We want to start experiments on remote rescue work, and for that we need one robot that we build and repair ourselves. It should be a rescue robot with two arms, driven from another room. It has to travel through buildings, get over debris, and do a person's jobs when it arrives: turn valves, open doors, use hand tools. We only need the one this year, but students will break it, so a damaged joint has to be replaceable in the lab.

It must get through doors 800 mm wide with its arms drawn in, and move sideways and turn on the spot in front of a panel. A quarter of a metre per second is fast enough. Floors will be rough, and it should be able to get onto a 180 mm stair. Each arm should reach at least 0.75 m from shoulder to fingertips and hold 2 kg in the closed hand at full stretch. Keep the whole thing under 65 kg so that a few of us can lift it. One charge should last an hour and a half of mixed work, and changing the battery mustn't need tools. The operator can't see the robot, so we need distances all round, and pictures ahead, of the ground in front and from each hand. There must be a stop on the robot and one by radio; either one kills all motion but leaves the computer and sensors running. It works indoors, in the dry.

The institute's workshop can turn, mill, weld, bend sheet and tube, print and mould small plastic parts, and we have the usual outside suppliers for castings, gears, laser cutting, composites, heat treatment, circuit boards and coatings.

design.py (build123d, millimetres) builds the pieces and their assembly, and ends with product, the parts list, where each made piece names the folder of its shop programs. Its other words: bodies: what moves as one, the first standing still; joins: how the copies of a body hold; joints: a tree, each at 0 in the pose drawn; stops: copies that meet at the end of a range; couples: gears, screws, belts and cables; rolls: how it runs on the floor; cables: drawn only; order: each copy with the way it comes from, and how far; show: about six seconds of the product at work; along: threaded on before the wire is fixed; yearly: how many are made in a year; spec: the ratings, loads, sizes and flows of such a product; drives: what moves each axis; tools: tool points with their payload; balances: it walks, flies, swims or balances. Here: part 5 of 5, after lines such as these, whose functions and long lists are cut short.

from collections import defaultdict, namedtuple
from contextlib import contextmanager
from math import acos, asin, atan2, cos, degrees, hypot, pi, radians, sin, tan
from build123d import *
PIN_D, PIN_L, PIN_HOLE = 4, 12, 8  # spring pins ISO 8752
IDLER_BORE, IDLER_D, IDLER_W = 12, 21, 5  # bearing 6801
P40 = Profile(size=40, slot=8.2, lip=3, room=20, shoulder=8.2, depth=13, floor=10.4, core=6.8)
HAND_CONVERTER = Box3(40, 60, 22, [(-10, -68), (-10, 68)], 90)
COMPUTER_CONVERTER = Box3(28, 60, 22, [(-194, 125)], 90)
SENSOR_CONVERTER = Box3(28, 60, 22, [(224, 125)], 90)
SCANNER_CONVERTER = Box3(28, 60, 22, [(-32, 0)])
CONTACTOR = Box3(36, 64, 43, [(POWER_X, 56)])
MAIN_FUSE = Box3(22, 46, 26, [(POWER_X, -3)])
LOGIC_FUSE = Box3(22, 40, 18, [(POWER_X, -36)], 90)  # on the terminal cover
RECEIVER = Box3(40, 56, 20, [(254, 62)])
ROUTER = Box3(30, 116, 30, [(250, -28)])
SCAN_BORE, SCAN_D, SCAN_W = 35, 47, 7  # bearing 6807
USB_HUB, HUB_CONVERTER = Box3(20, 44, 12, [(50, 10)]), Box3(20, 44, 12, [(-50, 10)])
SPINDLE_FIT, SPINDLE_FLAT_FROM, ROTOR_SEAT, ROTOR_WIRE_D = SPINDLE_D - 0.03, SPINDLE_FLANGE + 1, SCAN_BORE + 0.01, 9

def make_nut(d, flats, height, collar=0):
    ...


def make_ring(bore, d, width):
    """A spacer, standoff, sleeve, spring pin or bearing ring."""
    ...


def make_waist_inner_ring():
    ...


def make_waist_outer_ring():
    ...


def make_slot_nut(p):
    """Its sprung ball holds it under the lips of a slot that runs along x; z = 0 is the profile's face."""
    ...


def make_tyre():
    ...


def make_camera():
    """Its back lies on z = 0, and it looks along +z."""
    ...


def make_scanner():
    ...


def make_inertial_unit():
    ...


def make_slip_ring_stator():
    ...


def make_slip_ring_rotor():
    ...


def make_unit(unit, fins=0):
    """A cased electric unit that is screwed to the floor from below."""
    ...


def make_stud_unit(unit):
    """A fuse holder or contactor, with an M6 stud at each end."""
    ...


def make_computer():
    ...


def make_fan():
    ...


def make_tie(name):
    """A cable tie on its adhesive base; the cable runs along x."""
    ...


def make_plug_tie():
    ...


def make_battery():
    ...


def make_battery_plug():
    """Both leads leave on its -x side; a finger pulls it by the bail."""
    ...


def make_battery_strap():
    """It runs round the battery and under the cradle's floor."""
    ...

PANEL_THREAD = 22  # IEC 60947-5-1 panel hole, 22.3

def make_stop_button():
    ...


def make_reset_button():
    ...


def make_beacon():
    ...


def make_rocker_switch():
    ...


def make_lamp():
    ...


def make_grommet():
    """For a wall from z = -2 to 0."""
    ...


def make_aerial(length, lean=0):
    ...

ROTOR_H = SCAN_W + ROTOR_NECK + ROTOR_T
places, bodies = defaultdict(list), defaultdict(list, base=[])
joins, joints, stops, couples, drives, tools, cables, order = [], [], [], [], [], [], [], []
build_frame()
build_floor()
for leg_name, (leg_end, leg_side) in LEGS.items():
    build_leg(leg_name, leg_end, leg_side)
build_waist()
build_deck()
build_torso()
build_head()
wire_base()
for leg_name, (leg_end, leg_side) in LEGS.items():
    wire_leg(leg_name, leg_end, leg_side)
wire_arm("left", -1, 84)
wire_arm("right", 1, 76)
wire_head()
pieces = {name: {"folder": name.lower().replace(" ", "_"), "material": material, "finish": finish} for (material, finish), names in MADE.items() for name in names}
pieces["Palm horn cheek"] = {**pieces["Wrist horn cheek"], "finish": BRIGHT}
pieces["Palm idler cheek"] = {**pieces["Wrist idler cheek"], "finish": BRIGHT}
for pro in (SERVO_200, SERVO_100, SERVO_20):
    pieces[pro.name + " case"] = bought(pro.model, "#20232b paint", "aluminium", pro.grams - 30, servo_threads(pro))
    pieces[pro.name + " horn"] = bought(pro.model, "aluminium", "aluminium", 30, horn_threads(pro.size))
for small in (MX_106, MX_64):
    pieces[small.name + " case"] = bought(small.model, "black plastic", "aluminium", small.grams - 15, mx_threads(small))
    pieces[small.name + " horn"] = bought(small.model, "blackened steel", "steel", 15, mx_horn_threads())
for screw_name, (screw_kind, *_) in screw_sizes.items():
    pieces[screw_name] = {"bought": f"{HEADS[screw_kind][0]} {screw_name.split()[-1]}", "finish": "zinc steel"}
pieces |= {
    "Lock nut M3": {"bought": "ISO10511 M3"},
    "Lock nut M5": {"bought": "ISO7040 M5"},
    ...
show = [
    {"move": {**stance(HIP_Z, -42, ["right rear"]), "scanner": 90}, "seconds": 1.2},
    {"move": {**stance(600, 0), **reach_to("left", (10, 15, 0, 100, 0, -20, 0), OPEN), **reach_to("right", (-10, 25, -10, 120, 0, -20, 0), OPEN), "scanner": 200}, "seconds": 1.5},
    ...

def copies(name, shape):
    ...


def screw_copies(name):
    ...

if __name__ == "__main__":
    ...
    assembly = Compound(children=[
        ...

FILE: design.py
        *copies("Idler bearing outer ring", make_ring(15, IDLER_D, IDLER_W)),  # Idler bearing outer ring
        *copies("Scanner bearing inner ring", make_ring(SCAN_BORE, 39.9, SCAN_W)),  # Scanner bearing inner ring
        *copies("Scanner bearing outer ring", make_ring(40, SCAN_D, SCAN_W)),  # Scanner bearing outer ring
        *copies("Main switch", make_rocker_switch()),  # Main switch
        *copies("Power lamp", make_lamp()),  # Power lamp
        *copies("Waist bearing inner ring", make_waist_inner_ring()),  # Waist bearing inner ring
        *copies("Waist bearing outer ring", make_waist_outer_ring()),  # Waist bearing outer ring
        *copies("Slot nut 8", make_slot_nut(P40)),  # Slot nut 8
        *copies("Tyre", make_tyre()),  # Tyre
        *copies("Camera", make_camera()),  # Camera
        *copies("Laser scanner", make_scanner()),  # Laser scanner
        *copies("Inertial unit", make_inertial_unit()),  # Inertial unit
        *copies("Slip ring stator", make_slip_ring_stator()),  # Slip ring stator
        *copies("Slip ring rotor", make_slip_ring_rotor()),  # Slip ring rotor
        *copies("Computer", make_computer()),  # Computer
        *copies("Battery", make_battery()),  # Battery
        *copies("Battery plug", make_battery_plug()),  # Battery plug
        *copies("Battery strap", make_battery_strap()),  # Battery strap
        *copies("Hand converter", make_unit(HAND_CONVERTER, fins=6)),  # Hand converter
        *copies("Computer converter", make_unit(COMPUTER_CONVERTER, fins=6)),  # Computer converter
        *copies("Sensor converter", make_unit(SENSOR_CONVERTER, fins=6)),  # Sensor converter
        *copies("Scanner converter", make_unit(SCANNER_CONVERTER, fins=6)),  # Scanner converter
        *copies("Hub converter", make_unit(HUB_CONVERTER)),  # Hub converter
        *copies("Fan", make_fan()),  # Fan
        *copies("Logic fuse", make_unit(LOGIC_FUSE)),  # Logic fuse
        *copies("USB hub", make_unit(USB_HUB)),  # USB hub
        *copies("Spring pin", make_ring(2.4, PIN_D, PIN_L)),  # Spring pin
        *copies("Cable sleeve", make_ring(ROTOR_WIRE_D - 1, ROTOR_WIRE_D - 0.05, ROTOR_H)),  # Cable sleeve
        *copies("Cable tie", make_tie("Cable tie")),  # Cable tie
        *copies("Twin cable tie", make_tie("Twin cable tie")),  # Twin cable tie
        *copies("Loom tie", make_tie("Loom tie")),  # Loom tie
        *copies("Plug tie", make_plug_tie()),  # Plug tie
        *copies("Contactor", make_stud_unit(CONTACTOR)),  # Contactor
        *copies("Stop receiver", make_unit(RECEIVER)),  # Stop receiver
        *copies("Main fuse", make_stud_unit(MAIN_FUSE)),  # Main fuse
        *copies("Router", make_unit(ROUTER, fins=14)),  # Router
        *copies("Stop button", make_stop_button()),  # Stop button
        *copies("Reset button", make_reset_button()),  # Reset button
        *copies("Beacon", make_beacon()),  # Beacon
        *copies("Panel nut", make_nut(PANEL_THREAD, 27, 5)),  # Panel nut
        *copies("Grommet", make_grommet()),  # Grommet
        *copies("Long aerial", make_aerial(78)),  # Long aerial
        *copies("Short aerial", make_aerial(54)),  # Short aerial
        *copies("Angled aerial", make_aerial(88, lean=40)),  # Angled aerial
        *screw_copies("Button screw M2.5x6"),  # Button screw M2.5x6
        *screw_copies("Button screw M2.5x8"),  # Button screw M2.5x8
        *screw_copies("Button screw M3x6"),  # Button screw M3x6
        *screw_copies("Button screw M3x8"),  # Button screw M3x8
        *screw_copies("Button screw M3x12"),  # Button screw M3x12
        *screw_copies("Button screw M3x14"),  # Button screw M3x14
        *screw_copies("Button screw M3x16"),  # Button screw M3x16
        *screw_copies("Button screw M3x20"),  # Button screw M3x20
        *screw_copies("Button screw M3x30"),  # Button screw M3x30
        *screw_copies("Button screw M4x12"),  # Button screw M4x12
        *screw_copies("Button screw M4x16"),  # Button screw M4x16
        *screw_copies("Button screw M4x20"),  # Button screw M4x20
        *screw_copies("Button screw M5x10"),  # Button screw M5x10
        *screw_copies("Button screw M5x16"),  # Button screw M5x16
        *screw_copies("Button screw M5x20"),  # Button screw M5x20
        *screw_copies("Button screw M5x30"),  # Button screw M5x30
        *screw_copies("Button screw M5x45"),  # Button screw M5x45
        *screw_copies("Button screw M8x20"),  # Button screw M8x20
        *screw_copies("Cap screw M3x8"),  # Cap screw M3x8
        *screw_copies("Cap screw M3x10"),  # Cap screw M3x10
        *screw_copies("Cap screw M3x12"),  # Cap screw M3x12
        *screw_copies("Cap screw M4x16"),  # Cap screw M4x16
        *screw_copies("Cap screw M5x16"),  # Cap screw M5x16
        *screw_copies("Cap screw M5x20"),  # Cap screw M5x20
        *screw_copies("Cap screw M5x60"),  # Cap screw M5x60
        *screw_copies("Cap screw M5x65"),  # Cap screw M5x65
        *screw_copies("Cap screw M6x35"),  # Cap screw M6x35
        *screw_copies("Countersunk screw M3x10"),  # Countersunk screw M3x10
        *screw_copies("Countersunk screw M3x12"),  # Countersunk screw M3x12
        *screw_copies("Countersunk screw M3x14"),  # Countersunk screw M3x14
        *screw_copies("Set screw M4x10"),  # Set screw M4x10
        *screw_copies("Tapping screw 2.9x9.5"),  # Tapping screw 2.9x9.5
        *screw_copies("Tapping screw 2.9x16"),  # Tapping screw 2.9x16
        *screw_copies("Tapping screw 2.9x19"),  # Tapping screw 2.9x19
        *screw_copies("Tapping screw 2.9x22"),  # Tapping screw 2.9x22
    ])

product = {
    "name": "Momaro wheeled-legged rescue robot with two arms",
    "yearly": 1,
    "pieces": pieces,
    "bodies": bodies,
    "joins": joins,
    "joints": joints,  # each range is the joint's own; the controller keeps the limbs from meeting each other
    "stops": stops,
    "couples": couples,
    "drives": drives,
    "tools": tools,
    # Drive rail, 22.2 V 175 A: battery plug, 25 mm2 lead, main fuse, copper link, contactor, copper link, fuse board, and 25 mm2 back to the plug.
    # It carries every drive at its rating, or all four legs at their peak. Each feed has its own 15 A fuse, XT30 plug and 1.5 mm2 pair,
    # and draws 14 A at most: in a leg hip, knee, and ankle with steering and wheels; in an arm pitch, roll, yaw, and elbow with the wrist.
    # The waist with its encoder and the beacon have 3 A each, the scanner converter 5 A, and each hand converter 30 A on 2.5 mm2.
    # Hand rails, 12 V 42 A each, cut by their converter at a short: a 4 mm2 lead runs down the arm to an XT60 socket on the forearm. The hand's
    # own lead is gripped in the box of the hand board, which gives each finger a 10 A fuse and a 0.75 mm2 lead with the servo's keyed plug.
    # Scanner drive rail, 12 V 8 A: scanner converter to scanner servo.
    # Logic rail, 22.2 V 15 A on 1.5 mm2: contactor's input stud, logic fuse, sensor and computer converters, and back to the fuse board.
    # A wire from the remote-on input of each of these two goes to the main switch, which grounds both; the battery plug under the hatch isolates.
    # 12 V 15 A for the computer and its three fans; 12 V 8 A for lamp, stop receiver, contactor coil, router, laser scanner and hub converter.
    # 5 V 3 A from the hub converter: the head's hub with four cameras and the inertial unit, 1 A. 5 V from the USB ports: bus boards, belly and palm cameras.
    # Scanner supply, its Ethernet and the inertial unit's USB pass the slip ring, and each has its own way through hub and housing.
    # Each servo holds its own driver and encoders, and none has a brake. RS-485 runs from a limb's bus board from servo to servo, in a lead
    # of its own as far as ankle or elbow, then in the feed's sleeve; the hand board's pair plugs into the wrist. Waist and scanner servo use
    # the second plugs of the arms' bus boards; the mast's absolute encoder takes supply and bus from the waist servo's second socket.
    # Stop: receiver, button and the contactor's coil lie in series, so either stop cuts every drive, and the knees sink onto their bump pads;
    # computer and sensors stay on. The green button, on the receiver's reset input, closes its relay again.
    # Each loop has the slack for its joints' whole range. Cables are drawn at their cut length, without their small plugs
    "cables": cables,
    "order": order,
    "rolls": {"along": [-1, 0, 0], "wheels": [[name, copy] for name in bodies if not name.startswith("right rear") for copy in bodies[name] if copy.startswith("Tyre")]},
    "balances": True,  # it steps with one foot in the air, and its servos have no brakes
    "show": show,
    "spec": {"grams": 65000, "volts": 22.2, "watts": 220, "run_hours": 1.5},
}
